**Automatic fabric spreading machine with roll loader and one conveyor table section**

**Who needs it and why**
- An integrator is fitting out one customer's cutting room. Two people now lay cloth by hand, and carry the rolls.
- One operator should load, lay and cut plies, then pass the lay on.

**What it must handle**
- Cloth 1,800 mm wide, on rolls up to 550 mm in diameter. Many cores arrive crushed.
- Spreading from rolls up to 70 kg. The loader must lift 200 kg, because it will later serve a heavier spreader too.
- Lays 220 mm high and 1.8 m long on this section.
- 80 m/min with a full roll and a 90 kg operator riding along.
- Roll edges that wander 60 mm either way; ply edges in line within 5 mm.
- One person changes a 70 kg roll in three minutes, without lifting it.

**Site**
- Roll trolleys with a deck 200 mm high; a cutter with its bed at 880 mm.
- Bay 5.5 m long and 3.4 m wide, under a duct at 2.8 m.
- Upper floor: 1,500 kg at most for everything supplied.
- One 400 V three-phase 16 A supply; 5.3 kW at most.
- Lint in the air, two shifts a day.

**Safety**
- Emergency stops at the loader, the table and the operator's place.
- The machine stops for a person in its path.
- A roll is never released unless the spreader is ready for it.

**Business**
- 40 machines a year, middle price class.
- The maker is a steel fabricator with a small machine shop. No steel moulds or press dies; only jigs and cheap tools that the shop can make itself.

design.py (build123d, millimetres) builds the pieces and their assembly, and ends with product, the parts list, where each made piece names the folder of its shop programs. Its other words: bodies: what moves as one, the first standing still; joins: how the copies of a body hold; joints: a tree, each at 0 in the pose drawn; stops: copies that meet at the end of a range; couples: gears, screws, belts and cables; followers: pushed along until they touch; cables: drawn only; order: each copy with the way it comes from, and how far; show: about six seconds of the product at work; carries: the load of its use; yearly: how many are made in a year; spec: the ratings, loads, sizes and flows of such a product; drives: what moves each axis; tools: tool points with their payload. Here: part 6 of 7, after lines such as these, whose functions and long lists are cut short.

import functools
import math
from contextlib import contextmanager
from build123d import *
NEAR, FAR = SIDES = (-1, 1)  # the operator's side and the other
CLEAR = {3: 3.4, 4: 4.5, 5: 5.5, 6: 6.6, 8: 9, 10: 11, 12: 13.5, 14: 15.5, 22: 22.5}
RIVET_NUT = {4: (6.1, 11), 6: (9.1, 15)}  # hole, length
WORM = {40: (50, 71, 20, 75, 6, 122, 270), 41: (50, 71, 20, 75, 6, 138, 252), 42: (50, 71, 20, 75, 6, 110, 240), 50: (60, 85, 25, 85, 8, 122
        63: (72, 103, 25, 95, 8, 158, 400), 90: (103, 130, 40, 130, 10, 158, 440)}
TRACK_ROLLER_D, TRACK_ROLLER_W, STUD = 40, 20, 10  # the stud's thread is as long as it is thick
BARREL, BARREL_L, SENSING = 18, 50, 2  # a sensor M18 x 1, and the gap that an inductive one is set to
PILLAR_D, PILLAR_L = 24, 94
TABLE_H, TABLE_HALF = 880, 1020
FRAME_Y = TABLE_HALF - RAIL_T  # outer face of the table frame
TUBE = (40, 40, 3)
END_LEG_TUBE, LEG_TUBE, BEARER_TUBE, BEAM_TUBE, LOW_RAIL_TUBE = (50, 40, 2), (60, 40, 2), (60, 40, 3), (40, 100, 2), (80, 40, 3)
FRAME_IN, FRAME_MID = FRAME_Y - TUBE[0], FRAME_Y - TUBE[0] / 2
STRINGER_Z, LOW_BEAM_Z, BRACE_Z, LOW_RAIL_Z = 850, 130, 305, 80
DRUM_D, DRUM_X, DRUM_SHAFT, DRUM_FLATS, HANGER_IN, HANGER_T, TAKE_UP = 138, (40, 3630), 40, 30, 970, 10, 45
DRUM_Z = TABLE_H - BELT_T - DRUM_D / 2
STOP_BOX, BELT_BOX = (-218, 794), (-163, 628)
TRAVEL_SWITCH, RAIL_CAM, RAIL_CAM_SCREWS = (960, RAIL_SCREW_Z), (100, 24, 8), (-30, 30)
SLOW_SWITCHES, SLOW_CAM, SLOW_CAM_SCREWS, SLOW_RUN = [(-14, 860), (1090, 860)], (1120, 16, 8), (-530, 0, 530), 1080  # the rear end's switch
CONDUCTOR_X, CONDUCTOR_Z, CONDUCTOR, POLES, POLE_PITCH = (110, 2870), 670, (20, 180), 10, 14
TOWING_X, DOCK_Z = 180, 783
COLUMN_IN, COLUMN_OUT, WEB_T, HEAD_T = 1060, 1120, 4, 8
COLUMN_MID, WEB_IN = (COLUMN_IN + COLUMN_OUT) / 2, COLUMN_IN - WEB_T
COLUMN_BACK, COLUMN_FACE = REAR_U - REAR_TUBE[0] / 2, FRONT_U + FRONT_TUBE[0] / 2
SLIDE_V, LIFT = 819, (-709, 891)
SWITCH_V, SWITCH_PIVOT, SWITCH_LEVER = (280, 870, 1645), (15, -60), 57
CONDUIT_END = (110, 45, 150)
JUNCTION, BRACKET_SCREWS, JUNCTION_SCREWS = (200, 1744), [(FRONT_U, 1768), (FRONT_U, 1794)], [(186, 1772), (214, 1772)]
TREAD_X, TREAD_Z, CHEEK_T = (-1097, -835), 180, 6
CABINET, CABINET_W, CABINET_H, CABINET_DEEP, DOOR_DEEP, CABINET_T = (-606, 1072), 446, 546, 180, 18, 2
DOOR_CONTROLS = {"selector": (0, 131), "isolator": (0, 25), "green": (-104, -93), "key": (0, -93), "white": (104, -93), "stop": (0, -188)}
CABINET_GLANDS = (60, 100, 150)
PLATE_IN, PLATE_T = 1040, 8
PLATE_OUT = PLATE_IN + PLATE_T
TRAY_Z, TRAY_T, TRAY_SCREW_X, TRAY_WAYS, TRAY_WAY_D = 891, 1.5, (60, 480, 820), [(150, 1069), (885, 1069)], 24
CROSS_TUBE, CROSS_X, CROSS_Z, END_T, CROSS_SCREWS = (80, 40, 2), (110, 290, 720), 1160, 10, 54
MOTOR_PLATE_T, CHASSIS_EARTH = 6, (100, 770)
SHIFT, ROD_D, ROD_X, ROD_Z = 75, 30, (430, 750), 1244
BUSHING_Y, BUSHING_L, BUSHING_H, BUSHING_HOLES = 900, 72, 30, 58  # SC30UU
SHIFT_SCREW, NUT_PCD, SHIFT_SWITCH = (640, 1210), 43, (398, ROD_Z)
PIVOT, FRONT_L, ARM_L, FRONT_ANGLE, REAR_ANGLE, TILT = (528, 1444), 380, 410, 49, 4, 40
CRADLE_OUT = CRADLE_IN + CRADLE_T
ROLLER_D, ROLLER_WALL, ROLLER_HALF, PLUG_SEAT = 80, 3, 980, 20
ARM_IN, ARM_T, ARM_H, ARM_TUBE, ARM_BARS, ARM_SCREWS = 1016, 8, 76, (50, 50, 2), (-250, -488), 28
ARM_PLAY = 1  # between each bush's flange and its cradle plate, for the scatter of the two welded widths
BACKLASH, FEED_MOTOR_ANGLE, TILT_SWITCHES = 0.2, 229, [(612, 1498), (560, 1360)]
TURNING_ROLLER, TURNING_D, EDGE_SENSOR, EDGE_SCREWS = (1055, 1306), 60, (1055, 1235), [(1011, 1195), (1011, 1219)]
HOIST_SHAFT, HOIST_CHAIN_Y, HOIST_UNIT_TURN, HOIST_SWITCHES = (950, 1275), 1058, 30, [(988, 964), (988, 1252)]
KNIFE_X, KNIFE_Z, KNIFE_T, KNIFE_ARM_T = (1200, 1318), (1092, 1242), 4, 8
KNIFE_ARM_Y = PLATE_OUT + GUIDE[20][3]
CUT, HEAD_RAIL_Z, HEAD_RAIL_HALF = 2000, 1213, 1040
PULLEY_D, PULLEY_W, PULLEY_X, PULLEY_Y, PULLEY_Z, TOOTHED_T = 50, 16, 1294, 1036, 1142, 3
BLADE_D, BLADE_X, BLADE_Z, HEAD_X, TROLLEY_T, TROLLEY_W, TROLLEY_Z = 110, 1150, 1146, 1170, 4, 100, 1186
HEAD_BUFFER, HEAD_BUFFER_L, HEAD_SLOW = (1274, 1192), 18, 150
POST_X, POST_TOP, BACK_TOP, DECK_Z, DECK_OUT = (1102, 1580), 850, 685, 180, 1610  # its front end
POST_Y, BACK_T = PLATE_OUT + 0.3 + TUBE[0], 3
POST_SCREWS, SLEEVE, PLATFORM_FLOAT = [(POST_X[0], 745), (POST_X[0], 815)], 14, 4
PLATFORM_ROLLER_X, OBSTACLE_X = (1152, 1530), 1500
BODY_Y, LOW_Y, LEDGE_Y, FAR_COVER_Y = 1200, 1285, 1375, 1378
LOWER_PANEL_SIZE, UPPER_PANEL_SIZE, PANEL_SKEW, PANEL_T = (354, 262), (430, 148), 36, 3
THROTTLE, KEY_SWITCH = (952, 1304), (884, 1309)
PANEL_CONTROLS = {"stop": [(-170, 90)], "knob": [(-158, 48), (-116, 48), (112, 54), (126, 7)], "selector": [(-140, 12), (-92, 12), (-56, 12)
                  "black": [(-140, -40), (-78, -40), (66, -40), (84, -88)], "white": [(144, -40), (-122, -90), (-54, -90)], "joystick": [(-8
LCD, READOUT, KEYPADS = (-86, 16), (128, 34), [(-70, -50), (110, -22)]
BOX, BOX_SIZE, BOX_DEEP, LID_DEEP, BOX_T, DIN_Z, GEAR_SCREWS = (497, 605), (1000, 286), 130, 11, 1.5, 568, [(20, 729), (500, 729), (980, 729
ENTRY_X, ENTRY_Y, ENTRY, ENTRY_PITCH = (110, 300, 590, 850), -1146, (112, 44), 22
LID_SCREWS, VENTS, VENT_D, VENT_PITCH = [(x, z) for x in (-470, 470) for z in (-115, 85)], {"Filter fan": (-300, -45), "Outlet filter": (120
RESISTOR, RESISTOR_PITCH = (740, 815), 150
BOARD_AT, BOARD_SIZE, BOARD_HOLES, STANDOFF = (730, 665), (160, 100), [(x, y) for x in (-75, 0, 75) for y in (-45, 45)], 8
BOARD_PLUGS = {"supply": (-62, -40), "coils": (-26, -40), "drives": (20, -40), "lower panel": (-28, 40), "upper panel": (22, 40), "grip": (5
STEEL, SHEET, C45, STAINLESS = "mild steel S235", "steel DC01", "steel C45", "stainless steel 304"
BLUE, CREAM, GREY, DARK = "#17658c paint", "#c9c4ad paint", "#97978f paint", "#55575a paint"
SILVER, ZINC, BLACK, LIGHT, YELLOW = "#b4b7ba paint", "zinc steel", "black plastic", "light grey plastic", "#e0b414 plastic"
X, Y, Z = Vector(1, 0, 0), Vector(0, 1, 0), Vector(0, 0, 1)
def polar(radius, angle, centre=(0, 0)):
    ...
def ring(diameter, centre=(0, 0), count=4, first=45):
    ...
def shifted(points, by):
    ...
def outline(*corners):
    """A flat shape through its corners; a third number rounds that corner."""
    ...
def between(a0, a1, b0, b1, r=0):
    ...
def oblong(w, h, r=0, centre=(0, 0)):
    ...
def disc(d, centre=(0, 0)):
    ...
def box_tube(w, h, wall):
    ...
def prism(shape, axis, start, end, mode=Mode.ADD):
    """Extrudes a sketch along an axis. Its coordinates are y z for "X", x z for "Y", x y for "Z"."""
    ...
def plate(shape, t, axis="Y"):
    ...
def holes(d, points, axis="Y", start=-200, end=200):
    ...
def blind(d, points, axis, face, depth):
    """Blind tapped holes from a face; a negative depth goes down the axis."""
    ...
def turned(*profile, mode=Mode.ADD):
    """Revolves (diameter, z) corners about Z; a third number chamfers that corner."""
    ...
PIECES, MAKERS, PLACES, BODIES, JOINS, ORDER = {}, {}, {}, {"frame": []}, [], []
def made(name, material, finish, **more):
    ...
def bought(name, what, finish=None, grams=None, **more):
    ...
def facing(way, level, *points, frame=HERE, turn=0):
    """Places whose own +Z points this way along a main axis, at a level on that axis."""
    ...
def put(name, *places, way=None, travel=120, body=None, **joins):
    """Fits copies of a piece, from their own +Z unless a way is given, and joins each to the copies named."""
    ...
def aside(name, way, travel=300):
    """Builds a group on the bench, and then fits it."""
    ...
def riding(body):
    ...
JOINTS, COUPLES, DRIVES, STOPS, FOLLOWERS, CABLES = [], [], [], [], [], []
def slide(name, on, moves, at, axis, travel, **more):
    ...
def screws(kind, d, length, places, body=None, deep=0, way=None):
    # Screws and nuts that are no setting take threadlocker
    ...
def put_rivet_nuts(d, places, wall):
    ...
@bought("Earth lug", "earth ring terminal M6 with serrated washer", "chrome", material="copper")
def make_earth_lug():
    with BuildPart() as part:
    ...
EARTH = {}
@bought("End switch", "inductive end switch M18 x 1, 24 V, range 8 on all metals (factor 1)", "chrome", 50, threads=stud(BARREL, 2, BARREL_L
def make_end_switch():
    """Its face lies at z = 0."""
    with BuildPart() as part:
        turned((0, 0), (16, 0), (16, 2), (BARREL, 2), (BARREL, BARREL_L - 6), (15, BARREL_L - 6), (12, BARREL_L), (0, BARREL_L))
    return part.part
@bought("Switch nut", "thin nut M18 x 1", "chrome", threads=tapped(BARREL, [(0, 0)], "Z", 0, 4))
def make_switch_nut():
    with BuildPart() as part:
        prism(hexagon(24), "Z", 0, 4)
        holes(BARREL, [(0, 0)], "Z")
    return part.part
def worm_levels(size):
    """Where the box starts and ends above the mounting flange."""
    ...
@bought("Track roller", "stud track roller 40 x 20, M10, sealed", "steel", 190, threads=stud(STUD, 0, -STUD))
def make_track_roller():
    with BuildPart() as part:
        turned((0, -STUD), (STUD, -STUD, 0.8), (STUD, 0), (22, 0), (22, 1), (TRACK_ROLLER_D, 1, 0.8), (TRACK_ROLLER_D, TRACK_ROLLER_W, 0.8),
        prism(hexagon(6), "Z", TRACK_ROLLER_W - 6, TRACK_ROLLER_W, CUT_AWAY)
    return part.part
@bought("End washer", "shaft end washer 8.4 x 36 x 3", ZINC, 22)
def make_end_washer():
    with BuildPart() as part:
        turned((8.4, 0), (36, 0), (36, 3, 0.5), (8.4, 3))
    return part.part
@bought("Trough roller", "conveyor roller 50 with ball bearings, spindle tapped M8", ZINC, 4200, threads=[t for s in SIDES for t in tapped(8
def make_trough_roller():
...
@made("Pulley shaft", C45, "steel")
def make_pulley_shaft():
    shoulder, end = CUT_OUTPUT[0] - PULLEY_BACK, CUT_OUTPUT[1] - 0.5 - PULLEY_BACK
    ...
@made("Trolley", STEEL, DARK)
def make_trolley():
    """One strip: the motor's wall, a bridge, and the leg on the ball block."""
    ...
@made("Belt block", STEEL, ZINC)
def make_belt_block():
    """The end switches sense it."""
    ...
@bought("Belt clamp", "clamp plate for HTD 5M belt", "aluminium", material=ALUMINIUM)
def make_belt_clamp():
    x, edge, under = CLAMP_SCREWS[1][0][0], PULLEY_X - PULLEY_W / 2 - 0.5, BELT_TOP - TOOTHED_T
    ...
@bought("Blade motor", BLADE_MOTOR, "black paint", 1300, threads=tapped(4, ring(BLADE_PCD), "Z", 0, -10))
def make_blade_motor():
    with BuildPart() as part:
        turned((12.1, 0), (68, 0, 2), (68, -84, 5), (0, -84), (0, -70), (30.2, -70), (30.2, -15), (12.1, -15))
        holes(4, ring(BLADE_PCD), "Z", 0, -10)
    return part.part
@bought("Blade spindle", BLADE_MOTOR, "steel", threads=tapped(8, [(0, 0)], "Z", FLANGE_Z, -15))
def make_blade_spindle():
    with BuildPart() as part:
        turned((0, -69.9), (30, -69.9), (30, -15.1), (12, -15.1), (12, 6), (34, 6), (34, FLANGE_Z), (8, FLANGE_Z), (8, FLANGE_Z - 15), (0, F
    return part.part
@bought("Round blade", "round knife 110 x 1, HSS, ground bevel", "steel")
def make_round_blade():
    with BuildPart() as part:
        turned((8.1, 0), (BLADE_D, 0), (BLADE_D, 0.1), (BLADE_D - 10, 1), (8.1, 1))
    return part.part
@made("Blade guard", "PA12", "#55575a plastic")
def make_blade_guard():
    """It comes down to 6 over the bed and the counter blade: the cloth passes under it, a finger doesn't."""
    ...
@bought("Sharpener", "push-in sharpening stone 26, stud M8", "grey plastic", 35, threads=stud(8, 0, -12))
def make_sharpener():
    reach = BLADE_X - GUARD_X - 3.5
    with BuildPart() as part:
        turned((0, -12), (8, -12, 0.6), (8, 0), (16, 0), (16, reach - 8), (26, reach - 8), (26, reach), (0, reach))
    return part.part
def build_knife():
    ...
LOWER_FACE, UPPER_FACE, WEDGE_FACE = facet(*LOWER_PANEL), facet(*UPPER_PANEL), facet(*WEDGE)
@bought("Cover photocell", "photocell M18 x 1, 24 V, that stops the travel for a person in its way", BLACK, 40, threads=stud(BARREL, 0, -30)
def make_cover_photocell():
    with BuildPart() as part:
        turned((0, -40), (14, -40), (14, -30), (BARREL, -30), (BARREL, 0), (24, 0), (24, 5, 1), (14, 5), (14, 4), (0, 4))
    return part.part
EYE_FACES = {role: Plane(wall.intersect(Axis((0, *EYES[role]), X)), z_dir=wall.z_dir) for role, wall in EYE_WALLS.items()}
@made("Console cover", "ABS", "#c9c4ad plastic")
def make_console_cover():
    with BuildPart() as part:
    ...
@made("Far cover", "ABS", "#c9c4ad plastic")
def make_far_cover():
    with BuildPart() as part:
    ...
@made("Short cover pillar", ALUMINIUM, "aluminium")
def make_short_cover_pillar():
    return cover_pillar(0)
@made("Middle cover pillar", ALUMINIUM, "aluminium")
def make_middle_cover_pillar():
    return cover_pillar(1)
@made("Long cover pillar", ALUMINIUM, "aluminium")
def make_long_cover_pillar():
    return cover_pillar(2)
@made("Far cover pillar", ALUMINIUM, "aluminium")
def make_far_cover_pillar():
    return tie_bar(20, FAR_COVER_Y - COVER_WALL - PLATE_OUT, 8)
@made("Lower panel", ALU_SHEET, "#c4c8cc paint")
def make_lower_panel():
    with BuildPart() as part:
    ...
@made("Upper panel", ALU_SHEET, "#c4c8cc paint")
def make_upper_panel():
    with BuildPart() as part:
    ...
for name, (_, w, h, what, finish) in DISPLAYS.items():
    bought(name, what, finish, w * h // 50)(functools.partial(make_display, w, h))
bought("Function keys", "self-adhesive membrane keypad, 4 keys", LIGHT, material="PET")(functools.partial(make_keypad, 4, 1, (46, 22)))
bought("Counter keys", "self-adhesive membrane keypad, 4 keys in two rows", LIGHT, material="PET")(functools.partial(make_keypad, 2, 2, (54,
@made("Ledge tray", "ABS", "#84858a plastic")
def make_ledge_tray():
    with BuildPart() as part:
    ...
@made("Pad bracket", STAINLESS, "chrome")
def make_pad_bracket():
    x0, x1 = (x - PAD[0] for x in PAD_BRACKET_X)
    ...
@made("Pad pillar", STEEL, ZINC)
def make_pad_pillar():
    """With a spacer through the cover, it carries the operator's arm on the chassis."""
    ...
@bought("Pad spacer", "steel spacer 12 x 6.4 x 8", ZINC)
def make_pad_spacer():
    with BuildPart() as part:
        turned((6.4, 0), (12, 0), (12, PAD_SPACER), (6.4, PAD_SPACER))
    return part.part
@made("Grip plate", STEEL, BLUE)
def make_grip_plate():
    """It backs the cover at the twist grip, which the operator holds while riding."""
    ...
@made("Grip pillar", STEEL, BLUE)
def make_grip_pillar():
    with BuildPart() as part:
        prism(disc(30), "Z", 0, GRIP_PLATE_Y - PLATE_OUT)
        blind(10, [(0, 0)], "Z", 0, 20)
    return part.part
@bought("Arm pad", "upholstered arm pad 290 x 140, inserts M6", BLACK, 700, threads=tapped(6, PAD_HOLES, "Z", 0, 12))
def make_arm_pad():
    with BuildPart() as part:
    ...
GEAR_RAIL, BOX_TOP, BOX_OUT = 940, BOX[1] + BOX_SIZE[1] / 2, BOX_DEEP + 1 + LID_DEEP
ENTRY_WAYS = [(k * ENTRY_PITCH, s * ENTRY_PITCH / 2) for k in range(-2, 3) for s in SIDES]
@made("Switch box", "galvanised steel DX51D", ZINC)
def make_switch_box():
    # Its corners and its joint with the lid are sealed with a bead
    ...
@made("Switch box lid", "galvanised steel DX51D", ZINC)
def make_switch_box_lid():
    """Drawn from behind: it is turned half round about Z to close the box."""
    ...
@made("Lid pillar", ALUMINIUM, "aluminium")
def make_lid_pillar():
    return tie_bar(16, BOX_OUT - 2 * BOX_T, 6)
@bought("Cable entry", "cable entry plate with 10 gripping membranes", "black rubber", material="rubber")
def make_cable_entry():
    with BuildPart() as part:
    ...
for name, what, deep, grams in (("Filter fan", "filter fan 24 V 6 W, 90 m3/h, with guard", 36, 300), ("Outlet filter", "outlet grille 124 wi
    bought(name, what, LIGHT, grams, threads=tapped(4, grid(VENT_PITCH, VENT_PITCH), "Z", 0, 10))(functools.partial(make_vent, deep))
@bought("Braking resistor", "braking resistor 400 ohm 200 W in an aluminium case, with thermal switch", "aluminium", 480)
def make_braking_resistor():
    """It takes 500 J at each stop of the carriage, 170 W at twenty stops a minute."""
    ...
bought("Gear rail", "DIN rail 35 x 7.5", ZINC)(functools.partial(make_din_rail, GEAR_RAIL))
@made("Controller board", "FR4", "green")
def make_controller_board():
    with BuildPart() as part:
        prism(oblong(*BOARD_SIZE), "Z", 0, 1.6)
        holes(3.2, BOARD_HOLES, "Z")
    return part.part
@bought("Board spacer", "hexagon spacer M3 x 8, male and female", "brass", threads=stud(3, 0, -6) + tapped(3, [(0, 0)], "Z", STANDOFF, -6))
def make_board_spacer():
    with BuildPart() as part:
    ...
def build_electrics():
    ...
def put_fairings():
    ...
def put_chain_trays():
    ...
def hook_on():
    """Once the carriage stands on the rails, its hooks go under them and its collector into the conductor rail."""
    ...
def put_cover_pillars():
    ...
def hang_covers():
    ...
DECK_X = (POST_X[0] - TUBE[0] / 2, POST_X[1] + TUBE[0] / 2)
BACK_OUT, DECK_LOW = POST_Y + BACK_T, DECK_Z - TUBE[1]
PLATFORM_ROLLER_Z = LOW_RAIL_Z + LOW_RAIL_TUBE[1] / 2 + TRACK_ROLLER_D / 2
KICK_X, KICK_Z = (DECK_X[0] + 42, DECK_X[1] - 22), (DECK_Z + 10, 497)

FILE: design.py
KICK_SCREWS = [(x, z) for x in (KICK_X[0] + 14, KICK_X[1] - 36) for z in (KICK_Z[0] + 24, KICK_Z[1] - 16)]
LIGHT_TUBE, POST_MID = (40, 40, 2), -POST_Y + TUBE[0] / 2
SIDE_ROLLERS = [(x, -FRAME_Y - LOW_RAIL_TUBE[0] - TRACK_ROLLER_D / 2) for x in POST_X]
SIDE_ROLLER_Z = LOW_RAIL_Z + 14
POST_IN, SLEEVE_L = POST_Y - TUBE[0], PLATE_T + 1


def light_tube(length):
    prism(box_tube(*LIGHT_TUBE), "Z", 0, length)


@made("Platform post", STEEL, BLUE)
def make_platform_post():
    with BuildPart() as part:
        prism(box_tube(*TUBE), "Z", 0, POST_TOP - DECK_LOW)
        holes(CLEAR[8], shifted(POST_SCREWS, (-POST_X[0], -DECK_LOW)))
        holes(15, shifted(POST_SCREWS, (-POST_X[0], -DECK_LOW)), "Y", -TUBE[1], 0)  # the heads pass it, and clamp the inner wall
    return part.part


@bought("Post sleeve", "steel spacer 14 x 8.4 x 9", ZINC)
def make_post_sleeve():
    """It rides in a slot of the side plate, which tows the platform and lets it follow the low rail."""
    with BuildPart() as part:
        turned((8.4, 0), (SLEEVE, 0, 0.5), (SLEEVE, SLEEVE_L, 0.5), (8.4, SLEEVE_L))
    return part.part


@made("Post keeper", STEEL, ZINC)
def make_post_keeper():
    with BuildPart() as part:
        plate(between(POST_X[0] - 15, POST_X[0] + 15, POST_SCREWS[0][1] - 14, POST_SCREWS[1][1] + 12), 8)
        holes(8, POST_SCREWS)
    return part.part


@made("Front post", STEEL, BLUE)
def make_front_post():
    with BuildPart() as part:
        light_tube(BACK_TOP - DECK_LOW)
    return part.part


@made("Platform rail", STEEL, BLUE)
def make_platform_rail():
    with BuildPart() as part:
        light_tube(POST_X[1] - POST_X[0] - TUBE[0])
        holes(RIVET_NUT[6][0], [(0, OBSTACLE_X - DECK_X[0] - TUBE[0])], "X", 0, TUBE[0])
    return part.part


@made("Deck bearer", STEEL, BLUE)
def make_deck_bearer():
    with BuildPart() as part:
        light_tube(DECK_OUT - BACK_OUT)
    return part.part


@made("Guard bar", STEEL, BLUE)
def make_guard_bar():
    with BuildPart() as part:
        prism(box_tube(30, 30, 2), "Z", 0, 308)
    return part.part


@made("Platform back", STEEL, BLUE)
def make_platform_back():
    with BuildPart() as part:
        plate(between(DECK_X[0] + 6, DECK_X[1] - 6, PLATFORM_ROLLER_Z - 16, BACK_TOP - 6, 3), BACK_T)
        holes(RIVET_NUT[4][0], KICK_SCREWS)
    return part.part


@made("Roller lug", STEEL, BLUE)
def make_roller_lug():
    with BuildPart() as part:
        plate(between(-30, 30, -15, 45, 6), STUD)
        holes(STUD, [(0, 0)])
    return part.part


@made("Roller pillar", STEEL, BLUE)
def make_roller_pillar():
    """Its roller bears on the low rail's flank, against the operator's weight out on the deck."""
    with BuildPart() as part:
        prism(disc(PILLAR_D), "Z", 0, DECK_LOW - SIDE_ROLLER_Z)
        blind(STUD, [(0, 0)], "Z", 0, 14)
    return part.part


@bought("Obstacle photocell", "photocell 24 V that stops the travel for a person in its way", BLACK, 60)
def make_obstacle_photocell():
    with BuildPart() as part:
        prism(oblong(50, 28, 3), "Z", 0, 20)
        prism(disc(14, (0, 10)), "X", 25, 27)
        holes(CLEAR[6], [(0, 0)], "Z")
    return part.part


@made("Deck", STEEL, BLUE)
def make_deck():
    with BuildPart() as part:
        prism(between(DECK_X[0] + 5, DECK_X[1] - 5, -DECK_OUT + 5, -BACK_OUT, 3), "Z", 0, 3)
    return part.part


@made("Deck gusset", STEEL, BLUE)
def make_deck_gusset():
    with BuildPart() as part:
        plate(outline((0, 0), (0, 170), (-12, 170), (-130, 12), (-130, 0)), 4, "X")
    return part.part


@made("Kick plate", SHEET, "#a8501c paint")
def make_kick_plate():
    with BuildPart() as part:
        plate(between(*KICK_X, *KICK_Z, 3), 1.5)
        holes(CLEAR[4], KICK_SCREWS)
    return part.part


@made("Deck mat", "rubber", "black rubber")
def make_deck_mat():
    with BuildPart() as part:
        prism(between(DECK_X[0] + 24, DECK_X[1] - 24, -DECK_OUT + 16, -BACK_OUT - 6, 8), "Z", 0, 4)
    return part.part


def build_platform():
    deck_z = DECK_Z - TUBE[1] / 2
    sleeves = put("Post sleeve", *facing(Y, -POST_IN, *POST_SCREWS), way=-Y, travel=20)
    with aside("platform", -Y, 200):
        back = put("Platform back", Pos(0, -POST_Y - BACK_T / 2, 0))
        posts = put("Platform post", Pos(POST_X[0], POST_MID, DECK_LOW), way=Y, weld=back) + put("Front post", Pos(POST_X[1], POST_MID, DECK_LOW), way=Y, weld=back)
        top = put("Platform rail", *facing(X, DECK_X[0] + TUBE[0], (POST_MID, BACK_TOP - TUBE[1] / 2)), way=Y, weld=posts)
        put("Guard bar", *facing(X, DECK_X[0] + TUBE[0], (POST_MID, 801)), weld=posts[:1])
        for post, x in zip(posts, PLATFORM_ROLLER_X):
            put("Roller lug", Pos(x, -POST_Y + STUD / 2, PLATFORM_ROLLER_Z), way=Y, weld=[*back, post])
        bearers = put("Deck bearer", *facing(-Y, -BACK_OUT, *[(x, deck_z) for x in POST_X]), weld=back)
        for bearer, place in zip(bearers, facing(Z, SIDE_ROLLER_Z, *SIDE_ROLLERS)):
            put("Roller pillar", place, way=-Z, weld=[bearer])
        outer = put("Platform rail", *facing(X, DECK_X[0] + TUBE[0], (-DECK_OUT + TUBE[0] / 2, deck_z)), way=-Y, weld=bearers)
        deck = put("Deck", Pos(0, 0, DECK_Z), weld=bearers + back + outer)
        put("Deck gusset", *[Pos(x, -BACK_OUT, DECK_Z + 3) for x in (DECK_X[0] + 14, DECK_X[1] - 14)], way=-Y, weld=back + deck)
        put_rivet_nuts(4, facing(-Y, -BACK_OUT, *KICK_SCREWS), back)
        put("Kick plate", Pos(0, -BACK_OUT - 0.75, 0), way=-Y, travel=600)
        screws("Button", 4, 12, facing(-Y, -BACK_OUT - 1.5, *KICK_SCREWS))
        eye = Pos(OBSTACLE_X, POST_MID, BACK_TOP)
        put_rivet_nuts(6, [eye], top)
        put("Obstacle photocell", eye, travel=30)
        screws("Button", 6, 35, [eye * Pos(0, 0, 20)])
        put("Track roller", *facing(-Z, SIDE_ROLLER_Z, *SIDE_ROLLERS))
        put("Deck mat", Pos(0, 0, DECK_Z + 3), glue=deck)
        rollers = put("Track roller", *facing(Y, -POST_Y + STUD, *[(x, PLATFORM_ROLLER_Z) for x in PLATFORM_ROLLER_X]))
    put("Post keeper", Pos(0, SLEEVE_L + 4 - POST_IN, 0), way=-Z, travel=130)
    screws("Cap", 8, 20, facing(-Y, -POST_IN - TUBE[2], *POST_SCREWS), deep=TUBE[0])
    slide("platform float", "carriage", "platform", (POST_X[0], -PLATE_OUT, POST_SCREWS[0][1]), Z, (0, PLATFORM_FLOAT), holds_by="load")
    STOPS.extend({"joint": "platform float", "at": end, "between": pair} for end, pair in ((0, [rollers[0], "Low rail-1"]), (PLATFORM_FLOAT, [sleeves[0], "Near side plate-1"])))


CONDUIT, GREEN_YELLOW = "#a9a597 plastic", "#8cb42c plastic"


def at(place, x=0, y=0, z=0):
    return (place * Pos(x, y, z)).position


def cable(d, *route, bend=None, finish="black rubber"):
    """Lays a cable round its corners; a body's name says what carries the corners after it."""
    corners, through = [], []
    for item in route:
        if isinstance(item, str):
            body = item
        else:
            corners.append((body, Vector(item)))
    for k, ((body, start), (next_body, end)) in enumerate(zip(corners, corners[1:])):
        way, rounding = (end - start).normalized(), min(bend or 4 * d, 0.49 * (end - start).length)
        for carrier, point in ((body, start + way * rounding * (k > 0)), (next_body, end - way * rounding * (k < len(corners) - 2))):
            through.append([carrier, [round(v, 1) for v in point], [round(v, 3) for v in way]])
    CABLES.append({"d": d, "finish": finish, "through": through})


def terminal(role, z, along=0, depth=36):
    """A device's upper or lower terminals, and the corner above or below them at the height z."""
    place, (_, h, _) = GEAR[role]
    point = at(place, along, math.copysign(h / 2, z - place.position.Z), depth)
    return point, Vector(point.X, point.Y, z)


def plug(name, beside=(0, 0), out=50):
    """A plug on the controller board, and the corner in front of it."""
    x, z = shifted(shifted([BOARD_PLUGS[name]], BOARD_AT), beside)[0]
    return [Vector(x, -PLATE_OUT - BOX_T - STANDOFF - y, z) for y in (11, out)]


def motor_box(name, size, hand, end=-1):
    """The corner in front of a motor's terminal box, and its gland."""
    half, _, _, _, _, motor, reach = WORM[size]
    x, y, z = (half + 26 + reach - 0.45 * motor) / 2, hand * (63 if size == 63 else size // 10 * 10), sum(worm_levels(size)) / 2 + motor / 2 + 15
    return [at(PLACES[f"{name} gearmotor"][0], x + end * run, y, z) for run in (80, 38)]


def bridge(body, a, b, z, depth=36, d=6):
    cable(d, body, *terminal(a, z, 7, depth), *terminal(b, z, -7, depth)[::-1])


def daisy_chain(body, backs, behind):
    """A short cable from each control to the next."""
    for a, b in zip(backs, backs[1:]):
        cable(5, body, a, a + behind, b + behind, b)


FREE_WAYS = [way for x in ENTRY_X for way in shifted(ENTRY_WAYS, (x, ENTRY_Y))]


def box_cable(d, source, x, *route, **more):
    """It starts at a device (its role, and how far along and out) or at a plug, and leaves the switch box by the free membrane nearest to x."""
    way, z = min(FREE_WAYS, key=lambda way: abs(way[0] - x)), BOX_TOP - 8 - 4 * d
    FREE_WAYS.remove(way)
    start = terminal(source[0], z, *source[1:]) if isinstance(source[0], str) else source
    cable(d, "carriage", *start, (*way, z), (*way, BOX_TOP + 8 + 6 * d), *route, **more)


def through_hole(spot, y):
    """Up behind the console cover to a hole in the side plate, and in as far as y."""
    x, z = spot
    return (x, ENTRY_Y, z - 110), (x, ENTRY_Y, z), (x, y, z)


def lug(role):
    """The corner in front of an earth lug, and its barrel."""
    return [at(EARTH[role], run, 0, 3) for run in (45, 20)]


def wire_switch_box():
    body, rail = "carriage", list(GEAR)[list(GEAR).index("terminals"):]
    power = [role for role in rail if role not in ("supply", "safety")]
    for a, b in zip(power, power[1:]):
        bridge(body, a, b, 472)
    for a, b in (("breaker", "supply"), ("supply", "safety"), ("safety", "main")):
        bridge(body, a, b, 482, 18, 4)
    for signal in (("terminals", "safety", "feed", "travel", "traverse"), ("shift", "tilt", "hoist", "blade")):
        for a, b in zip(signal, signal[1:]):
            bridge(body, a, b, 660, 30, 4)
    for role, name, z in (("supply", "supply", 684), ("tilt", "coils", 640), ("safety", "drives", 674)):
        point, corner = plug(name, out=70)
        cable(6, body, *terminal(role, z, 16, 40), (corner.X - 45, corner.Y, z), corner, point)
    fan = at(PLACES["Filter fan"][0], 0, -VENT_D / 2, 18)
    cable(4, body, *terminal("supply", 665, -12, 75), (fan.X - 12, -1172, 665), (fan.X - 12, -1172, fan.Z - 25), fan - Z * 25, fan)
    for role in ("box", "lid"):
        cable(4, body, *terminal("terminals", 650, 20, 24), *lug(role), finish=GREEN_YELLOW)
    box_cable(4, ("terminals", 30, 20), 154, (175, -1080, CHASSIS_EARTH[1] + 10), *lug("carriage"), finish=GREEN_YELLOW)
    end = at(PLACES["Braking resistor"][0], RESISTOR_PITCH / 2 - 10, 15, 18)
    box_cable(6, ("travel", 24, 80), 634, end + Vector(-50, -30, 0), end - X * 40, end)


def wire_far_side():
    """Across the carriage inside two cross beams, and down behind the far cover."""
    first, second = [iter(ring(d, hole, count)) for hole, d, count in zip(CABLE_WAYS, (20, 18), (7, 5))]

    def across(d, source, beam, y, *route):
        """It comes out of the beam at y; a lone number in the route is a height straight above or below that corner."""
        x, z = spot = next(beam)
        box_cable(d, source, x, *through_hole(spot, y), *[(x, y, point) if isinstance(point, int) else point for point in route])

    under_tray = lambda spot, y, z: ((spot[0], y, TRAY_Z + 40), (*spot, TRAY_Z + 40), (*spot, z))
    rear, front = [ring(10, hole, 3, 90) for hole in TRAY_WAYS]
    side, y = TOWING_X - 45, PLATE_OUT - 7
    for d, beam, spot, z in ((11, second, rear[0], CONDUCTOR_Z - 30), (8, first, rear[1], CONDUCTOR_Z + 30)):
        across(d, ("terminals", 2 * d - 30, 24), beam, 1135, 1000, *under_tray(spot, 1135, 780), (side - 55, y, z + 50), (side - 55, y, z), (side, y, z))
    tails = [[(x, TABLE_HALF + RAIL_CAM[2] + 1 + SENSING + BARREL_L + run, z) for run in (30, 0)] for x, z in SLOW_SWITCHES]
    across(4, ("safety", -16, 50), first, 1135, 1000, *under_tray(rear[2], 1135, SLOW_SWITCHES[0][1]), *tails[0])
    cable(4, "carriage", *tails[0][::-1], *tails[1])
    eyes = {role: [face.from_local_coords((0, 0, -deep)) for deep in (80, 40)] for role, face in EYE_FACES.items()}
    across(5, ("safety", -8, 50), first, 1135, 990, (90, 1230, 970), *eyes["far rear"])
    cable(5, "carriage", *eyes["far rear"][::-1], (120, 1250, 965), (860, 1250, 965), *eyes["far front"])
    box = motor_box("Travel", 63, -1)
    across(10, ("travel", 0, 60), second, 1132, 1228, (box[0].X, box[0].Y, 1228), *box)
    cowl = at(PLACES["Travel gearmotor"][0], WORM[63][6], -63, sum(worm_levels(63)) / 2)
    across(6, plug("encoder"), first, 1135, (0, 1135, CROSS_Z), cowl - X * 40, cowl)
    box = motor_box("Shift", 42, 1)
    across(8, ("shift", -20), second, 1135, 975, (330, 1165, 975), (box[0].X, box[0].Y, 975), *box)
    box = motor_box("Hoist", 40, 1, 1)
    across(8, ("hoist", -20), first, 1135, 1000, (200, 1160, 958), (800, 1160, 958), (box[0].X, box[0].Y, 958), box[1])
    tail = BUSHING_Y + BUSHING_L / 2 + SHIFT + SENSING + BARREL_L
    across(4, ("shift", -35), first, 1100, (170, 1100, 1190), (280, 1100, ROD_Z), (SHIFT_SWITCH[0], 1100, ROD_Z), (SHIFT_SWITCH[0], tail, ROD_Z))
    # to the knife: a loop hangs between the far tray and the clamp on the knife's arm, and follows its lift
    clamp, top = at(PLACES["Cable clamp"][0], 0, 22, 12.5), KNIFE_Z[1]
    box, port = motor_box("Traverse", 40, -1), (WEB_X - 6, SENSOR_BOX[0] - 25, SENSOR_BOX[1])
    ends = ([(box[0].X, 1040, top + 40), (box[0].X, box[0].Y + 30, box[0].Z), box[1]],
            [(*HEAD_FEED, top + 40), (*HEAD_FEED, top - KNIFE_T)],
            [(1290, 1000, top + 4), (1290, 90, top + 4), (KNIFE_X[1] + 30, 0, top + 8), (KNIFE_X[1] + 30, 0, PULLEY_Z), (WEB_X - 18, 0, PULLEY_Z), (WEB_X - 12, 20, SENSOR_BOX[1]), port])
    for k, (d, source, beam) in enumerate(((8, ("traverse", 0, 60), second), (7, ("blade", 0, 60), second), (6, plug("sensors"), first))):
        (x, y), z = ring(10, (clamp.X, clamp.Y), 3, 90)[k], 952 + 10 * k
        across(d, source, beam, 1135, 1000, (360, 1135, z), (800, 1135, z), *under_tray(front[k], 1135, 820), (front[k][0] + 30, y, 700),
               "knife beam", (x, y, 770), (x, y, top + 40), *ends[k])


def wire_cradle():
    """Its two cables lie in a loop that rolls with the edge shift."""
    loop = lambda x, z: (*through_hole((x, z), -720), "shift frame", (x, -720, 1250), (x, -825, 1250), (x, -825, 1335))
    x, feed = LOOP_HOLE[0] - 7, PLACES["Feed gearmotor"][0]
    box_cable(11, ("feed", 0, 60), x, *loop(x, LOOP_HOLE[1]), (x + 20, -1005, 1335), (x + 20, -1000, 1520), (FEED_CABLE[0], -995, FEED_CABLE[1]), at(feed, 225, -38, 81), at(feed, 168, -38, 81))
    x, box = LOOP_HOLE[0] + 7, motor_box("Tilt", 50, 1)
    box_cable(8, ("tilt", -20), x, *loop(x, LOOP_HOLE[1]), (725, -740, 1335), (725, 940, 1335), (725, 965, 1362), (750, 1012, 1385),
              (740, 1012, 1470), (TILT_CABLE[0], 1012, TILT_CABLE[1] + 3), (TILT_CABLE[0], box[0].Y, TILT_CABLE[1]), *box)
    lid, tail = at(PLACES["Tilt gearmotor"][0], 160, 50, 149), ARM_IN + ARM_PLAY + SENSING + BARREL_L
    for s, (x, z) in zip(SIDES[::-1], TILT_SWITCHES):
        cable(4, "shift frame", (x, tail, z), (x, tail + 16, z), (lid.X, tail + 16, lid.Z + s * 80), (lid.X, lid.Y, lid.Z + s * 80), lid + Z * s * 38)


def wire_knife():
    port = lambda side, z: (WEB_X - 6, SENSOR_BOX[0] + side * 25, SENSOR_BOX[1] + z)
    for y, z in HEAD_SWITCHES:
        side, stops = (y > 0) - (y < 0), abs(y) > CUT / 2 - HEAD_SLOW
        lane = z - 14 - 5 * stops
        cable(4, "knife beam", port(side, 8 - 5 * stops), (WEB_X - 6, SENSOR_BOX[0] + side * 42, lane - 4), (WEB_X - 3, SENSOR_BOX[0] + side * 130, lane),
              (WEB_X - 3, y - side * 70, lane), (WEB_X - 3, y - side * 40, z), (WEB_X - 3, y - side * 17, z))
    x, (y, z) = KNIFE_X[1] + 9, PHOTOCELL
    cable(4, "knife beam", port(NEAR, -7), (WEB_X - 14, -7, PULLEY_Z - 3), (x + 10, -7, PULLEY_Z - 3), (x, -80, z), (x, y + 16, z))
    y, x = HEAD_Y + TROLLEY_W / 2, HEAD_X + TROLLEY_T + 60
    cable(6, "knife head", (x, y - 2, TROLLEY_Z + 18), (x, y + 13, TROLLEY_Z + 18), (x, y + 13, BLADE_Z), (x, HEAD_Y + 34, BLADE_Z))


def wire_near_side():
    body = "carriage"
    box_cable(5, plug("sensors", (0, 18)), DANCER_SENSOR[0], *through_hole(DANCER_SENSOR, -PLATE_OUT - 20))
    edge, roller, *hoist = ring(10, EDGE_CABLE)
    foot = EDGE_SENSOR[0] - 50, -PLATE_IN + 6, EDGE_SENSOR[1] - 28
    box_cable(5, plug("sensors", (0, 9)), edge[0], *through_hole(edge, -1020), (975, -1020, 1110), (975, *foot[1:]), foot)
    flange = [(x, 7 - PLATE_IN, z) for x, z in (polar(r, 225, TURNING_ROLLER) for r in (46, 18))]
    box_cable(6, ("safety", 8, 50), roller[0], *through_hole(roller, -1012), (1012, -1016, 1130), (1012, -1016, 1250), *flange)
    for s, spot, (x, z) in zip(SIDES, hoist, HOIST_SWITCHES):
        box_cable(4, ("hoist", 20 + 6 * s), spot[0], *through_hole(spot, -1006), (x, -1006, EDGE_CABLE[1] + 40 * s), (x, -1006, z), (x, SENSING + BARREL_L - KNIFE_ARM_Y, z))
    x, z = TRAVEL_SWITCH
    box_cable(4, ("safety", 0, 30), x, (x, -1115, z), (x, -TABLE_HALF - RAIL_CAM[2] - 1 - SENSING - BARREL_L, z))
    box_cable(4, ("shift", 0), SHIFT_SWITCH[0], *through_hole(SHIFT_SWITCH, -BUSHING_Y - BUSHING_L / 2 - SHIFT - SENSING - BARREL_L))
    box_cable(7, ("safety", 8, 30), x, (920, -1112, 868), (1010, -1074, 870), (1125, -1074, 866), (1150, -1104, 830), (1225, -1095, 712), "platform",
              (1300, POST_MID, BACK_TOP + 10), (OBSTACLE_X - 25, POST_MID, BACK_TOP + 10), finish=CONDUIT)
    eye = [EYE_FACES["near rear"].from_local_coords((0, 0, -deep)) for deep in (80, 40)]
    box_cable(4, ("safety", -16, 30), 0, (eye[0].X, eye[0].Y + 20, 780), *eye)
    # the console
    backs = [at(LOWER_FACE.location, *spot, PANEL_T - 34) for spot in sorted((p for role, spots in PANEL_CONTROLS.items() if role != "stop" for p in spots), key=lambda p: -math.atan2(p[1] + 10, p[0]))]
    box_cable(5, plug("lower panel"), 570, backs[0] - LOWER_FACE.z_dir * 40, backs[0])
    daisy_chain(body, backs, LOWER_FACE.z_dir * -22)
    box_cable(6, ("safety", 0, 70), 550, *[at(LOWER_FACE.location, *PANEL_CONTROLS["stop"][0], PANEL_T - deep) for deep in (90, 34)])
    backs = [at(UPPER_FACE.location, *spot, -deep) for spot, deep in ((KEYPADS[0], 0), (LCD, 14), (READOUT, 14), (KEYPADS[1], 0))]
    box_cable(5, plug("upper panel"), 550, backs[1] - UPPER_FACE.z_dir * 40, backs[1])
    daisy_chain(body, backs, UPPER_FACE.z_dir * -26)
    for x, z in (THROTTLE, KEY_SWITCH):
        box_cable(5, plug("grip", ((x - THROTTLE[0]) / 16, 0)), 810, (x - 60, -1140, 1140), (x, -1125, z - 40), (x, -1125, z), (x, -BODY_Y + 34, z))

def wire_loader():
    body, y, (low, high) = "frame", -COLUMN_OUT + GLAND_Y, (CABINET[1] + s * CABINET_H / 2 for s in SIDES)
    gland = lambda k, z, aside=0: (CABINET[0] + CABINET_GLANDS[k] + aside, y, z)
    on = lambda u, v, out: at(COLUMN, u, -out, v)
    switch = lambda k: [on(COLUMN_FACE + 15, SWITCH_V[k] + v, COLUMN_MID) for v in (110, 34)]
    back = lambda role, deep=34: Vector(CABINET[0] + DOOR_CONTROLS[role][0], -COLUMN_OUT - CABINET_DEEP + deep, CABINET[1] + DOOR_CONTROLS[role][1])
    for a, b in (("loader breaker", "loader supply"), ("loader breaker", "loader main"), ("loader main", "lift"), ("lift", "belt")):
        bridge(body, a, b, 1255)
    for role in ("loader supply", "loader main", "interlock", "lift", "belt"):
        bridge(body, "stops", role, 1075, 20, 4)
    bridge(body, "interlock", "lift", 1240, 20, 4)
    inlet = [at(PLACES["Power inlet"][0], z=-deep) for deep in (30, 100)]
    cable(10, body, *inlet, back("isolator", 80) - X * 60, back("isolator"))
    cable(10, body, back("isolator"), back("isolator", 75) - Z * 50, *terminal("loader breaker", 1040)[::-1])
    cable(5, body, *terminal("stops", 1060, 0, 50), back("green", 75), back("green"))
    daisy_chain(body, [back(role) for role in ("green", "stop", "key", "white", "selector")], Y * 22)
    cable(24, body, *terminal("loader main", 1020, 0, 45), gland(0, 900), gland(0, low - 40), on(88, 540, 1140), on(94, 400, 1135), on(CONDUIT_END[0], 230, 1135), on(CONDUIT_END[0], CONDUIT_END[2], 1135), bend=100, finish=CONDUIT)
    # from that conduit on along the floor to the conductor rail's end feed, which takes the dock switch's cable too
    feed = Vector(CONDUCTOR_X[0], FRAME_Y + CONDUCTOR[0] / 2, CONDUCTOR_Z)
    cable(16, body, *[on(CONDUIT_END[0], CONDUIT_END[1] - run, 1135) for run in (0, 70)], (-530, -1135, 8), (-480, -940, 8), (50, -900, 8), (50, feed.Y, 8), feed - X * 60, feed)
    dock = at(PLACES["Dock switch"][0], -12, 0, 15)
    cable(5, body, dock, dock - X * 55, feed + Vector(-27, 0, 60), feed + Z * 60)
    box, x = motor_box("Lift", 90, 1), TREAD_X[1] + 13
    cable(12, body, *terminal("lift", 1020), gland(1, 900, -6), gland(1, low - 50, -6), on(64, 520, 1150), on(70, 220, 1130), on(84, 20, 1130), (-590, -1195, 120), (-600, -1195, 70), (-822, -1195, 66), (-845, -1135, 125),
          (x, -1130, 205), (x, -1030, 205), (x, -990, 100), (x, 990, 100), (x, 1030, 205), (x - 10, 1170, 205), (x - 10, 1170, 400), (box[0].X, box[0].Y, 400), *box, bend=60, finish=CONDUIT)
    cable(18, body, *terminal("lift", 1240, 30), gland(1, high - 40), gland(1, 1490), on(45, 1445, 1150), on(130, 1530, 1140), on(JUNCTION[0] - 8, 1650, 1132), on(JUNCTION[0] - 4, JUNCTION[1] - 10, 1120), bend=90, finish=CONDUIT)
    cable(8, body, on(COLUMN_FACE + 15, JUNCTION[1] - 42, COLUMN_MID), switch(2)[1], finish=CONDUIT)
    cable(18, body, *terminal("belt", 1260, 26), gland(2, high - 40), gland(2, 1430), on(150, 1290, 1150), on(205, 1170, 1120), *switch(1), bend=90, finish=CONDUIT)
    cable(10, body, *terminal("lift", 1000, 30), gland(1, 900, 7), gland(1, low - 50, 7), on(122, 540, 1160), on(122, 280, 1132), on(200, 270, 1125), on(215, 390, 1105), on(COLUMN_FACE + 15, 385, COLUMN_MID), switch(0)[1], bend=45, finish=CONDUIT)
    side, run, drum = BELT_BOX[0] + 44, -FRAME_IN + 20, Vector(DRUM_X[1], -DRUM_END, DRUM_Z)
    to_table = [on(150, 600, 1145), on(190, 580, 1140), on(190, 520, 1066), on(190, 420, 1050), on(186, 160, 1050), Vector(-470, -1036, 135), Vector(-440, -1034, 60),
                Vector(90, -1030, 60), Vector(90, -945, 60), Vector(90, -945, 165), Vector(140, -945, 215), Vector(140, -945, 480), Vector(90, -945, 535), Vector(90, -1020, 535)]
    cable(11, body, *terminal("belt", 1020), gland(2, 900, -5), gland(2, low - 30, -5), *to_table[:10], (110, run, 190), (DRUM_X[1], run, 190), (DRUM_X[1], run, 640), (DRUM_X[1], -FRAME_Y - 12, 720), drum - Y * 32, drum)
    cable(4, body, drum - X * 9, drum + Vector(-9, -20, 0), lug("table")[0] - Y * 20, *lug("table"), finish=GREEN_YELLOW)
    barrel = lug("cabinet")[::-1]
    cable(4, body, *[point - Z * 14 for point in inlet], *barrel[::-1], finish=GREEN_YELLOW)
    cable(4, body, *barrel, lug("door")[0] + Vector(-20, 40, 30), *lug("door"), finish=GREEN_YELLOW)
    x = CABINET[0] + CABINET_GLANDS[2]
    cable(4, body, *barrel, (x - 20, y + 25, 880), (x, y + 9, 850), (x, y + 9, low - 16), (x - 70, -1135, low - 16), (x - 92, -1085, low - 16), *lug("column"), finish=GREEN_YELLOW)
    cable(8, body, *terminal("belt", 1000, 24), gland(2, 900, 6), gland(2, low - 30, 6), *[point + Vector(11, -3, 11) for point in to_table], (-60, -1033, 555), (side + 25, -1050, BELT_BOX[1] + 10), (side, -1050, BELT_BOX[1] + 14))
    cable(7, body, (STOP_BOX[0] + 24, -1050, STOP_BOX[1] - 38), (STOP_BOX[0] + 24, -1050, BELT_BOX[1] + 86))
    for s in SIDES:
        cable(8, "rear arm", *[at(ARM, CORD_EYE[0], s * (ROLLER_HALF + y), CORD_EYE[1]) for y in (4, 30)], "shift frame", (CORD_HOOK[0] - 30, s * 1005, CORD_HOOK[1] - 10), (CORD_HOOK[0], s * 1015, CORD_HOOK[1]), (CORD_HOOK[0], s * CRADLE_OUT, CORD_HOOK[1]), finish="light grey rubber")


def build_carriage():
    with aside("carriage", Z, 1200):
        build_chassis()
        put_cover_pillars()
        build_travel()
        put_fairings()
        build_dancer()
        build_knife()
        put_chain_trays()
        with riding("shift frame"):
            build_cradle()
        build_electrics()
    hook_on()
    hang_covers()
    with riding("platform"):
        build_platform()


build_table()
build_loader()
with riding("carriage"):
    build_carriage()


for wire in (wire_loader, wire_switch_box, wire_cradle, wire_far_side, wire_knife, wire_near_side):
    wire()

def copies(name):
    return [place * MAKERS[name]() for place in PLACES[name]]


if __name__ == "__main__":
    assembly = Compound(children=[
        *copies("Low beam"),  # Low beam
        *copies("Foot plate"),  # Foot plate
        *copies("End leg"),  # End leg
        *copies("Table leg"),  # Table leg
        *copies("Table brace"),  # Table brace
        *copies("Stringer"),  # Stringer
        *copies("Rail seat"),  # Rail seat
        *copies("Drum hanger"),  # Drum hanger
        *copies("End gusset"),  # End gusset
        *copies("Low rail"),  # Low rail
        *copies("Table tie"),  # Table tie
        *copies("Bed bearer"),  # Bed bearer
        *copies("Levelling foot"),  # Levelling foot
        *copies("Nut M12"),  # Nut M12
        *copies("Rivet nut M6"),  # Rivet nut M6
        *copies("Button screw M6x12"),  # Button screw M6x12
        *copies("End board"),  # End board
        *copies("Flat screw M6x40"),  # Flat screw M6x40
        *copies("Bed board"),  # Bed board
        *copies("Button screw M6x20"),  # Button screw M6x20
        *copies("Earth lug"),  # Earth lug
        *copies("Nut M6"),  # Nut M6
        *copies("Tail drum shaft"),  # Tail drum shaft
        *copies("Tail drum shell"),  # Tail drum shell
        *copies("Nip bar"),  # Nip bar
        *copies("Nip cheek"),  # Nip cheek
        *copies("Take-up rod"),  # Take-up rod
        *copies("Nut M10"),  # Nut M10
        *copies("Drum lug"),  # Drum lug
        *copies("Cap screw M5x20"),  # Cap screw M5x20
        *copies("Drum motor shaft"),  # Drum motor shaft
        *copies("Drum motor shell"),  # Drum motor shell
        *copies("Table belt"),  # Table belt
        *copies("Rail"),  # Rail
        *copies("Long rail"),  # Long rail
        *copies("Button screw M6x25"),  # Button screw M6x25
        *copies("Rail cam"),  # Rail cam
        *copies("Flat screw M5x16"),  # Flat screw M5x16
        *copies("Slow cam"),  # Slow cam
        *copies("Conductor rail"),  # Conductor rail
        *copies("Button screw M6x35"),  # Button screw M6x35
        *copies("Dock switch"),  # Dock switch
        *copies("Button screw M6x45"),  # Button screw M6x45
        *copies("End bracket"),  # End bracket
        *copies("Stop box"),  # Stop box
        *copies("Stop mushroom"),  # Stop mushroom
        *copies("Belt box"),  # Belt box
        *copies("Blue cap"),  # Blue cap
        *copies("Yellow cap"),  # Yellow cap
        *copies("White cap"),  # White cap
        *copies("Selector cap"),  # Selector cap
        *copies("Button screw M5x14"),  # Button screw M5x14
        *copies("Buffer block"),  # Buffer block
        *copies("Buffer"),  # Buffer
        *copies("Cap screw M8x65"),  # Cap screw M8x65
        *copies("End bar"),  # End bar
        *copies("Button screw M6x16"),  # Button screw M6x16
        *copies("Cap screw M8x60"),  # Cap screw M8x60
        *copies("Apron"),  # Apron
        *copies("Apron post"),  # Apron post
        *copies("Trough plate"),  # Trough plate
        *copies("Trough roller"),  # Trough roller
        *copies("Cap screw M8x20"),  # Cap screw M8x20
        *copies("Base rail"),  # Base rail
        *copies("Base foot"),  # Base foot
        *copies("Foot gusset"),  # Foot gusset
        *copies("Column spigot"),  # Column spigot
        *copies("Bearing shelf"),  # Bearing shelf
        *copies("Base link"),  # Base link
        *copies("Base spigot"),  # Base spigot
        *copies("Table tie angle"),  # Table tie angle
        *copies("Button screw M8x12"),  # Button screw M8x12
        *copies("Column web"),  # Column web
        *copies("Rear column tube"),  # Rear column tube
        *copies("Front column tube"),  # Front column tube
        *copies("Jack plate"),  # Jack plate
        *copies("Column head"),  # Column head
        *copies("Lift track"),  # Lift track
        *copies("Tip kicker"),  # Tip kicker
        *copies("Hole plug"),  # Hole plug
        *copies("Tip cam"),  # Tip cam
        *copies("Cam rib"),  # Cam rib
        *copies("Stop bar"),  # Stop bar
        *copies("Button screw M8x20"),  # Button screw M8x20
        *copies("Rivet nut M4"),  # Rivet nut M4
        *copies("Button screw M8x16"),  # Button screw M8x16
        *copies("Washer M6"),  # Washer M6
        *copies("Torsion tube"),  # Torsion tube
        *copies("Lift stub"),  # Lift stub
        *copies("Lift drive stub"),  # Lift drive stub
        *copies("Key 40"),  # Key 40
        *copies("Sprocket 10B"),  # Sprocket 10B
        *copies("Set screw M6x8"),  # Set screw M6x8
        *copies("Torque pillar"),  # Torque pillar
        *copies("Tread bearer"),  # Tread bearer
        *copies("Tread cheek"),  # Tread cheek
        *copies("Chequer plate"),  # Chequer plate
        *copies("Roll ramp"),  # Roll ramp
        *copies("Fork tube"),  # Fork tube
        *copies("Fork tine"),  # Fork tine
        *copies("Back tine"),  # Back tine
        *copies("Near fork lever"),  # Near fork lever
        *copies("Fork pin"),  # Fork pin
        *copies("Far fork lever"),  # Far fork lever
        *copies("Lift slide"),  # Lift slide
        *copies("Chain anchor block"),  # Chain anchor block
        *copies("Chain anchor"),  # Chain anchor
        *copies("Connecting link 10B"),  # Connecting link 10B
        *copies("Fork bush"),  # Fork bush
        *copies("Track roller"),  # Track roller
        *copies("Glide button"),  # Glide button
        *copies("Slide pad"),  # Slide pad
        *copies("Button screw M8x30"),  # Button screw M8x30
        *copies("Striker"),  # Striker
        *copies("Striker pillar"),  # Striker pillar
        *copies("Pillow block"),  # Pillow block
        *copies("Pillow insert"),  # Pillow insert
        *copies("Washer M14"),  # Washer M14
        *copies("Cap screw M14x50"),  # Cap screw M14x50
        *copies("Nut M14"),  # Nut M14
        *copies("Set screw M5x6"),  # Set screw M5x6
        *copies("Long key 40"),  # Long key 40
        *copies("Torque plate"),  # Torque plate
        *copies("Lift gearmotor"),  # Lift gearmotor
        *copies("Lift output"),  # Lift output
        *copies("Button screw M10x20"),  # Button screw M10x20
        *copies("Idler sleeve"),  # Idler sleeve
        *copies("Idler axle"),  # Idler axle
        *copies("Idler race 10B"),  # Idler race 10B
        *copies("Idler sprocket 10B"),  # Idler sprocket 10B
        *copies("End washer"),  # End washer
        *copies("Hex screw M10x70"),  # Hex screw M10x70
        *copies("Chain 10B"),  # Chain 10B
        *copies("Top beam"),  # Top beam
        *copies("Top beam end"),  # Top beam end
        *copies("Cable duct"),  # Cable duct
        *copies("Button screw M4x6"),  # Button screw M4x6
        *copies("Limit switch"),  # Limit switch
        *copies("Switch lever"),  # Switch lever
        *copies("Cap screw M4x40"),  # Cap screw M4x40
        *copies("Switch bracket"),  # Switch bracket
        *copies("Junction box"),  # Junction box
        *copies("Button screw M4x10"),  # Button screw M4x10
        *copies("Conduit end"),  # Conduit end
        *copies("Button screw M4x12"),  # Button screw M4x12
        *copies("Cabinet"),  # Cabinet
        *copies("Cable bush 28x2"),  # Cable bush 28x2
        *copies("Cable bush 22x2"),  # Cable bush 22x2
        *copies("Lock pillar"),  # Lock pillar
        *copies("Cabinet rail"),  # Cabinet rail
        *copies("Breaker"),  # Breaker
        *copies("Power supply"),  # Power supply
        *copies("Safety relay"),  # Safety relay
        *copies("Main contactor"),  # Main contactor
        *copies("Interlock relay"),  # Interlock relay
        *copies("Reversing contactor"),  # Reversing contactor
        *copies("Power inlet"),  # Power inlet
        *copies("Button screw M4x16"),  # Button screw M4x16
        *copies("Nut M4"),  # Nut M4
        *copies("Cabinet door"),  # Cabinet door
        *copies("Selector"),  # Selector
        *copies("Ring nut"),  # Ring nut
        *copies("Isolator plate"),  # Isolator plate
        *copies("Isolator"),  # Isolator
        *copies("Green button"),  # Green button
        *copies("Key switch"),  # Key switch
        *copies("White button"),  # White button
        *copies("Stop button plate"),  # Stop button plate
        *copies("Stop button"),  # Stop button
        *copies("Door lock"),  # Door lock
        *copies("Door hinge"),  # Door hinge
        *copies("Near side plate"),  # Near side plate
        *copies("Strike pad"),  # Strike pad
        *copies("Cable bush 32x8"),  # Cable bush 32x8
        *copies("Cable bush 40x8"),  # Cable bush 40x8
        *copies("Cable bush 20x8"),  # Cable bush 20x8
        *copies("Cross beam"),  # Cross beam
        *copies("Cross beam end"),  # Cross beam end
        *copies("Rear bar"),  # Rear bar
        *copies("Bar flange"),  # Bar flange
        *copies("Shift rod"),  # Shift rod
        *copies("Shift stop"),  # Shift stop
        *copies("Button screw M10x25"),  # Button screw M10x25
        *copies("Shift tube"),  # Shift tube
        *copies("Shift frame end"),  # Shift frame end
        *copies("Saddle"),  # Saddle
        *copies("Nut bracket"),  # Nut bracket
        *copies("Guard rib"),  # Guard rib
        *copies("Ball bushing"),  # Ball bushing
        *copies("Lead nut"),  # Lead nut
        *copies("Lead screw"),  # Lead screw
        *copies("Far side plate"),  # Far side plate
        *copies("Key 20"),  # Key 20
        *copies("Shift gearmotor"),  # Shift gearmotor
        *copies("Shift output"),  # Shift output
        *copies("Short cover pillar"),  # Short cover pillar
        *copies("Middle cover pillar"),  # Middle cover pillar
        *copies("Long cover pillar"),  # Long cover pillar
        *copies("Pad pillar"),  # Pad pillar
        *copies("Far cover pillar"),  # Far cover pillar
        *copies("Flange housing 25"),  # Flange housing 25
        *copies("Flange insert 25"),  # Flange insert 25
        *copies("Cap screw M14x40"),  # Cap screw M14x40
        *copies("Travel shaft"),  # Travel shaft
        *copies("Wheel housing"),  # Wheel housing
        *copies("Bearing 6205 outer"),  # Bearing 6205 outer
        *copies("Bearing 6205 inner"),  # Bearing 6205 inner
        *copies("Wheel axle"),  # Wheel axle
        *copies("Key 25"),  # Key 25
        *copies("Grooved wheel"),  # Grooved wheel
        *copies("Axle spacer"),  # Axle spacer
        *copies("Sprocket 08B"),  # Sprocket 08B
        *copies("Chain 08B"),  # Chain 08B
        *copies("Chain slider"),  # Chain slider
        *copies("Cap screw M8x90"),  # Cap screw M8x90
        *copies("Nut M8"),  # Nut M8
        *copies("Rail guard"),  # Rail guard
        *copies("Button screw M5x16"),  # Button screw M5x16
        *copies("End switch"),  # End switch
        *copies("Switch nut"),  # Switch nut
        *copies("Plain wheel"),  # Plain wheel
        *copies("Long key 25"),  # Long key 25
        *copies("Motor pillar"),  # Motor pillar
        *copies("Travel motor plate"),  # Travel motor plate
        *copies("Travel gearmotor"),  # Travel gearmotor
        *copies("Travel output"),  # Travel output
        *copies("Tower guard"),  # Tower guard
        *copies("Near fairing"),  # Near fairing
        *copies("Far fairing"),  # Far fairing
        *copies("Dancer tube"),  # Dancer tube
        *copies("Dancer arm"),  # Dancer arm
        *copies("Dancer weight"),  # Dancer weight
        *copies("Dancer pin"),  # Dancer pin
        *copies("Turning spindle"),  # Turning spindle
        *copies("Turning roller"),  # Turning roller
        *copies("Dancer sensor"),  # Dancer sensor
        *copies("Edge sensor"),  # Edge sensor
        *copies("Flange housing 20"),  # Flange housing 20
        *copies("Flange insert 20"),  # Flange insert 20
        *copies("Button screw M10x30"),  # Button screw M10x30
        *copies("Hoist shaft"),  # Hoist shaft
        *copies("Sprocket 06B"),  # Sprocket 06B
        *copies("Set screw M6x4"),  # Set screw M6x4
        *copies("Idler race 06B"),  # Idler race 06B
        *copies("Idler sprocket 06B"),  # Idler sprocket 06B
        *copies("Cap screw M12x40"),  # Cap screw M12x40
        *copies("Hoist rail"),  # Hoist rail
        *copies("Hoist block"),  # Hoist block
        *copies("Cap screw M5x16"),  # Cap screw M5x16
        *copies("Cap screw M8x8"),  # Cap screw M8x8
        *copies("Knife arm"),  # Knife arm
        *copies("Hoist anchor block"),  # Hoist anchor block
        *copies("Hoist anchor"),  # Hoist anchor
        *copies("Connecting link 06B"),  # Connecting link 06B
        *copies("Washer M5"),  # Washer M5
        *copies("Chain 06B"),  # Chain 06B
        *copies("Hoist motor plate"),  # Hoist motor plate
        *copies("Hoist gearmotor"),  # Hoist gearmotor
        *copies("Hoist output"),  # Hoist output
        *copies("Knife beam"),  # Knife beam
        *copies("Knife beam end"),  # Knife beam end
        *copies("Cable bush 24x4"),  # Cable bush 24x4
        *copies("Cable bush 14x4"),  # Cable bush 14x4
        *copies("Idler pulley race"),  # Idler pulley race
        *copies("Idler pulley"),  # Idler pulley
        *copies("Cap screw M8x45"),  # Cap screw M8x45
        *copies("Sensor box"),  # Sensor box
        *copies("Button screw M4x20"),  # Button screw M4x20
        *copies("Head buffer"),  # Head buffer
        *copies("Height photocell"),  # Height photocell
        *copies("Button screw M4x30"),  # Button screw M4x30
        *copies("Proximity switch"),  # Proximity switch
        *copies("Head rail"),  # Head rail
        *copies("Head block"),  # Head block
        *copies("Trolley"),  # Trolley
        *copies("Cap screw M4x8"),  # Cap screw M4x8
        *copies("Head conductor"),  # Head conductor
        *copies("Head collector"),  # Head collector
        *copies("Blade motor"),  # Blade motor
        *copies("Blade spindle"),  # Blade spindle
        *copies("Belt block"),  # Belt block
        *copies("Cap screw M4x16"),  # Cap screw M4x16
        *copies("Belt clamp"),  # Belt clamp
        *copies("Round blade"),  # Round blade
        *copies("Blade guard"),  # Blade guard
        *copies("Sharpener"),  # Sharpener
        *copies("Traverse gearmotor"),  # Traverse gearmotor
        *copies("Traverse output"),  # Traverse output
        *copies("Pulley shaft"),  # Pulley shaft
        *copies("Toothed pulley"),  # Toothed pulley
        *copies("Toothed belt"),  # Toothed belt
        *copies("Knife bumper"),  # Knife bumper
        *copies("Star knob"),  # Star knob
        *copies("Cable clamp"),  # Cable clamp
        *copies("Cloth bar"),  # Cloth bar
        *copies("Tube insert"),  # Tube insert
        *copies("Cutting bed"),  # Cutting bed
        *copies("Cutting bed floor"),  # Cutting bed floor
        *copies("Cutting bed end"),  # Cutting bed end
        *copies("Counter blade"),  # Counter blade
        *copies("Button screw M4x8"),  # Button screw M4x8
        *copies("Near chain tray"),  # Near chain tray
        *copies("Far chain tray"),  # Far chain tray
        *copies("Cable bush 24x1.5"),  # Cable bush 24x1.5
        *copies("Near cradle plate"),  # Near cradle plate
        *copies("Arm rest"),  # Arm rest
        *copies("Feed gearmotor"),  # Feed gearmotor
        *copies("Feed output"),  # Feed output
        *copies("Rear arm"),  # Rear arm
        *copies("Arm bush"),  # Arm bush
        *copies("Arm bar"),  # Arm bar
        *copies("Arm bar end"),  # Arm bar end
        *copies("Cord post"),  # Cord post
        *copies("Lead-in finger"),  # Lead-in finger
        *copies("Guide arm"),  # Guide arm
        *copies("Roll guide"),  # Roll guide
        *copies("Roller tube"),  # Roller tube
        *copies("Idle roller plug"),  # Idle roller plug
        *copies("Bottom roller plug"),  # Bottom roller plug
        *copies("Belt guide"),  # Belt guide
        *copies("Tilt sector"),  # Tilt sector
        *copies("Driven roller plug"),  # Driven roller plug
        *copies("Far cradle plate"),  # Far cradle plate
        *copies("Floating hub"),  # Floating hub
        *copies("Bearing 6004 outer"),  # Bearing 6004 outer
        *copies("Bearing 6004 inner"),  # Bearing 6004 inner
        *copies("Tilt gearmotor"),  # Tilt gearmotor
        *copies("Tilt output"),  # Tilt output
        *copies("Tilt pinion"),  # Tilt pinion
        *copies("Pivot hub"),  # Pivot hub
        *copies("Front belt"),  # Front belt
        *copies("Rear belt"),  # Rear belt
        *copies("Chute"),  # Chute
        *copies("Button screw M6x8"),  # Button screw M6x8
        *copies("Braking resistor"),  # Braking resistor
        *copies("Button screw M5x10"),  # Button screw M5x10
        *copies("Switch box"),  # Switch box
        *copies("Cable entry"),  # Cable entry
        *copies("Lid pillar"),  # Lid pillar
        *copies("Gear rail"),  # Gear rail
        *copies("Terminals"),  # Terminals
        *copies("Safety controller"),  # Safety controller
        *copies("Inverter"),  # Inverter
        *copies("Blade drive"),  # Blade drive
        *copies("Board spacer"),  # Board spacer
        *copies("Nut M3"),  # Nut M3
        *copies("Controller board"),  # Controller board
        *copies("Button screw M3x6"),  # Button screw M3x6
        *copies("Button screw M5x8"),  # Button screw M5x8
        *copies("Switch box lid"),  # Switch box lid
        *copies("Filter fan"),  # Filter fan
        *copies("Outlet filter"),  # Outlet filter
        *copies("Rail hook"),  # Rail hook
        *copies("Towing arm"),  # Towing arm
        *copies("Collector"),  # Collector
        *copies("Console cover"),  # Console cover
        *copies("Lower panel"),  # Lower panel
        *copies("Knob"),  # Knob
        *copies("Black button"),  # Black button
        *copies("Toggle switch"),  # Toggle switch
        *copies("Joystick"),  # Joystick
        *copies("Upper panel"),  # Upper panel
        *copies("LCD module"),  # LCD module
        *copies("Readout"),  # Readout
        *copies("Function keys"),  # Function keys
        *copies("Counter keys"),  # Counter keys
        *copies("Grip plate"),  # Grip plate
        *copies("Grip pillar"),  # Grip pillar
        *copies("Twist grip"),  # Twist grip
        *copies("Ledge tray"),  # Ledge tray
        *copies("Cover photocell"),  # Cover photocell
        *copies("Pad spacer"),  # Pad spacer
        *copies("Pad bracket"),  # Pad bracket
        *copies("Arm pad"),  # Arm pad
        *copies("Far cover"),  # Far cover
        *copies("Washer M8"),  # Washer M8
        *copies("Post sleeve"),  # Post sleeve
        *copies("Platform back"),  # Platform back
        *copies("Platform post"),  # Platform post
        *copies("Front post"),  # Front post
        *copies("Platform rail"),  # Platform rail
        *copies("Guard bar"),  # Guard bar
        *copies("Roller lug"),  # Roller lug
        *copies("Deck bearer"),  # Deck bearer
        *copies("Roller pillar"),  # Roller pillar
        *copies("Deck"),  # Deck
        *copies("Deck gusset"),  # Deck gusset
        *copies("Kick plate"),  # Kick plate
        *copies("Obstacle photocell"),  # Obstacle photocell
        *copies("Deck mat"),  # Deck mat
        *copies("Post keeper"),  # Post keeper
    ])

product = {
    "name": "Cradle fabric spreader with roll loader",
    "yearly": 40,
    "pieces": {name: PIECES[name] for name in PLACES},
    "bodies": BODIES,
    "joins": JOINS,  # all welds are MIG fillets
    "joints": JOINTS,
    "stops": STOPS,
    "couples": COUPLES,
    "followers": FOLLOWERS,
    "drives": DRIVES,
    "tools": [{"on": "Arm bar-1", "at": [PIVOT[0] - 150, 0, PIVOT[1] + 350], "payload_kg": 70},
              {"on": "Fork tube-1", "at": list(at(COLUMN, 0, 0, SLIDE_V) + Vector(-4, 0, 206)), "payload_kg": 200}],
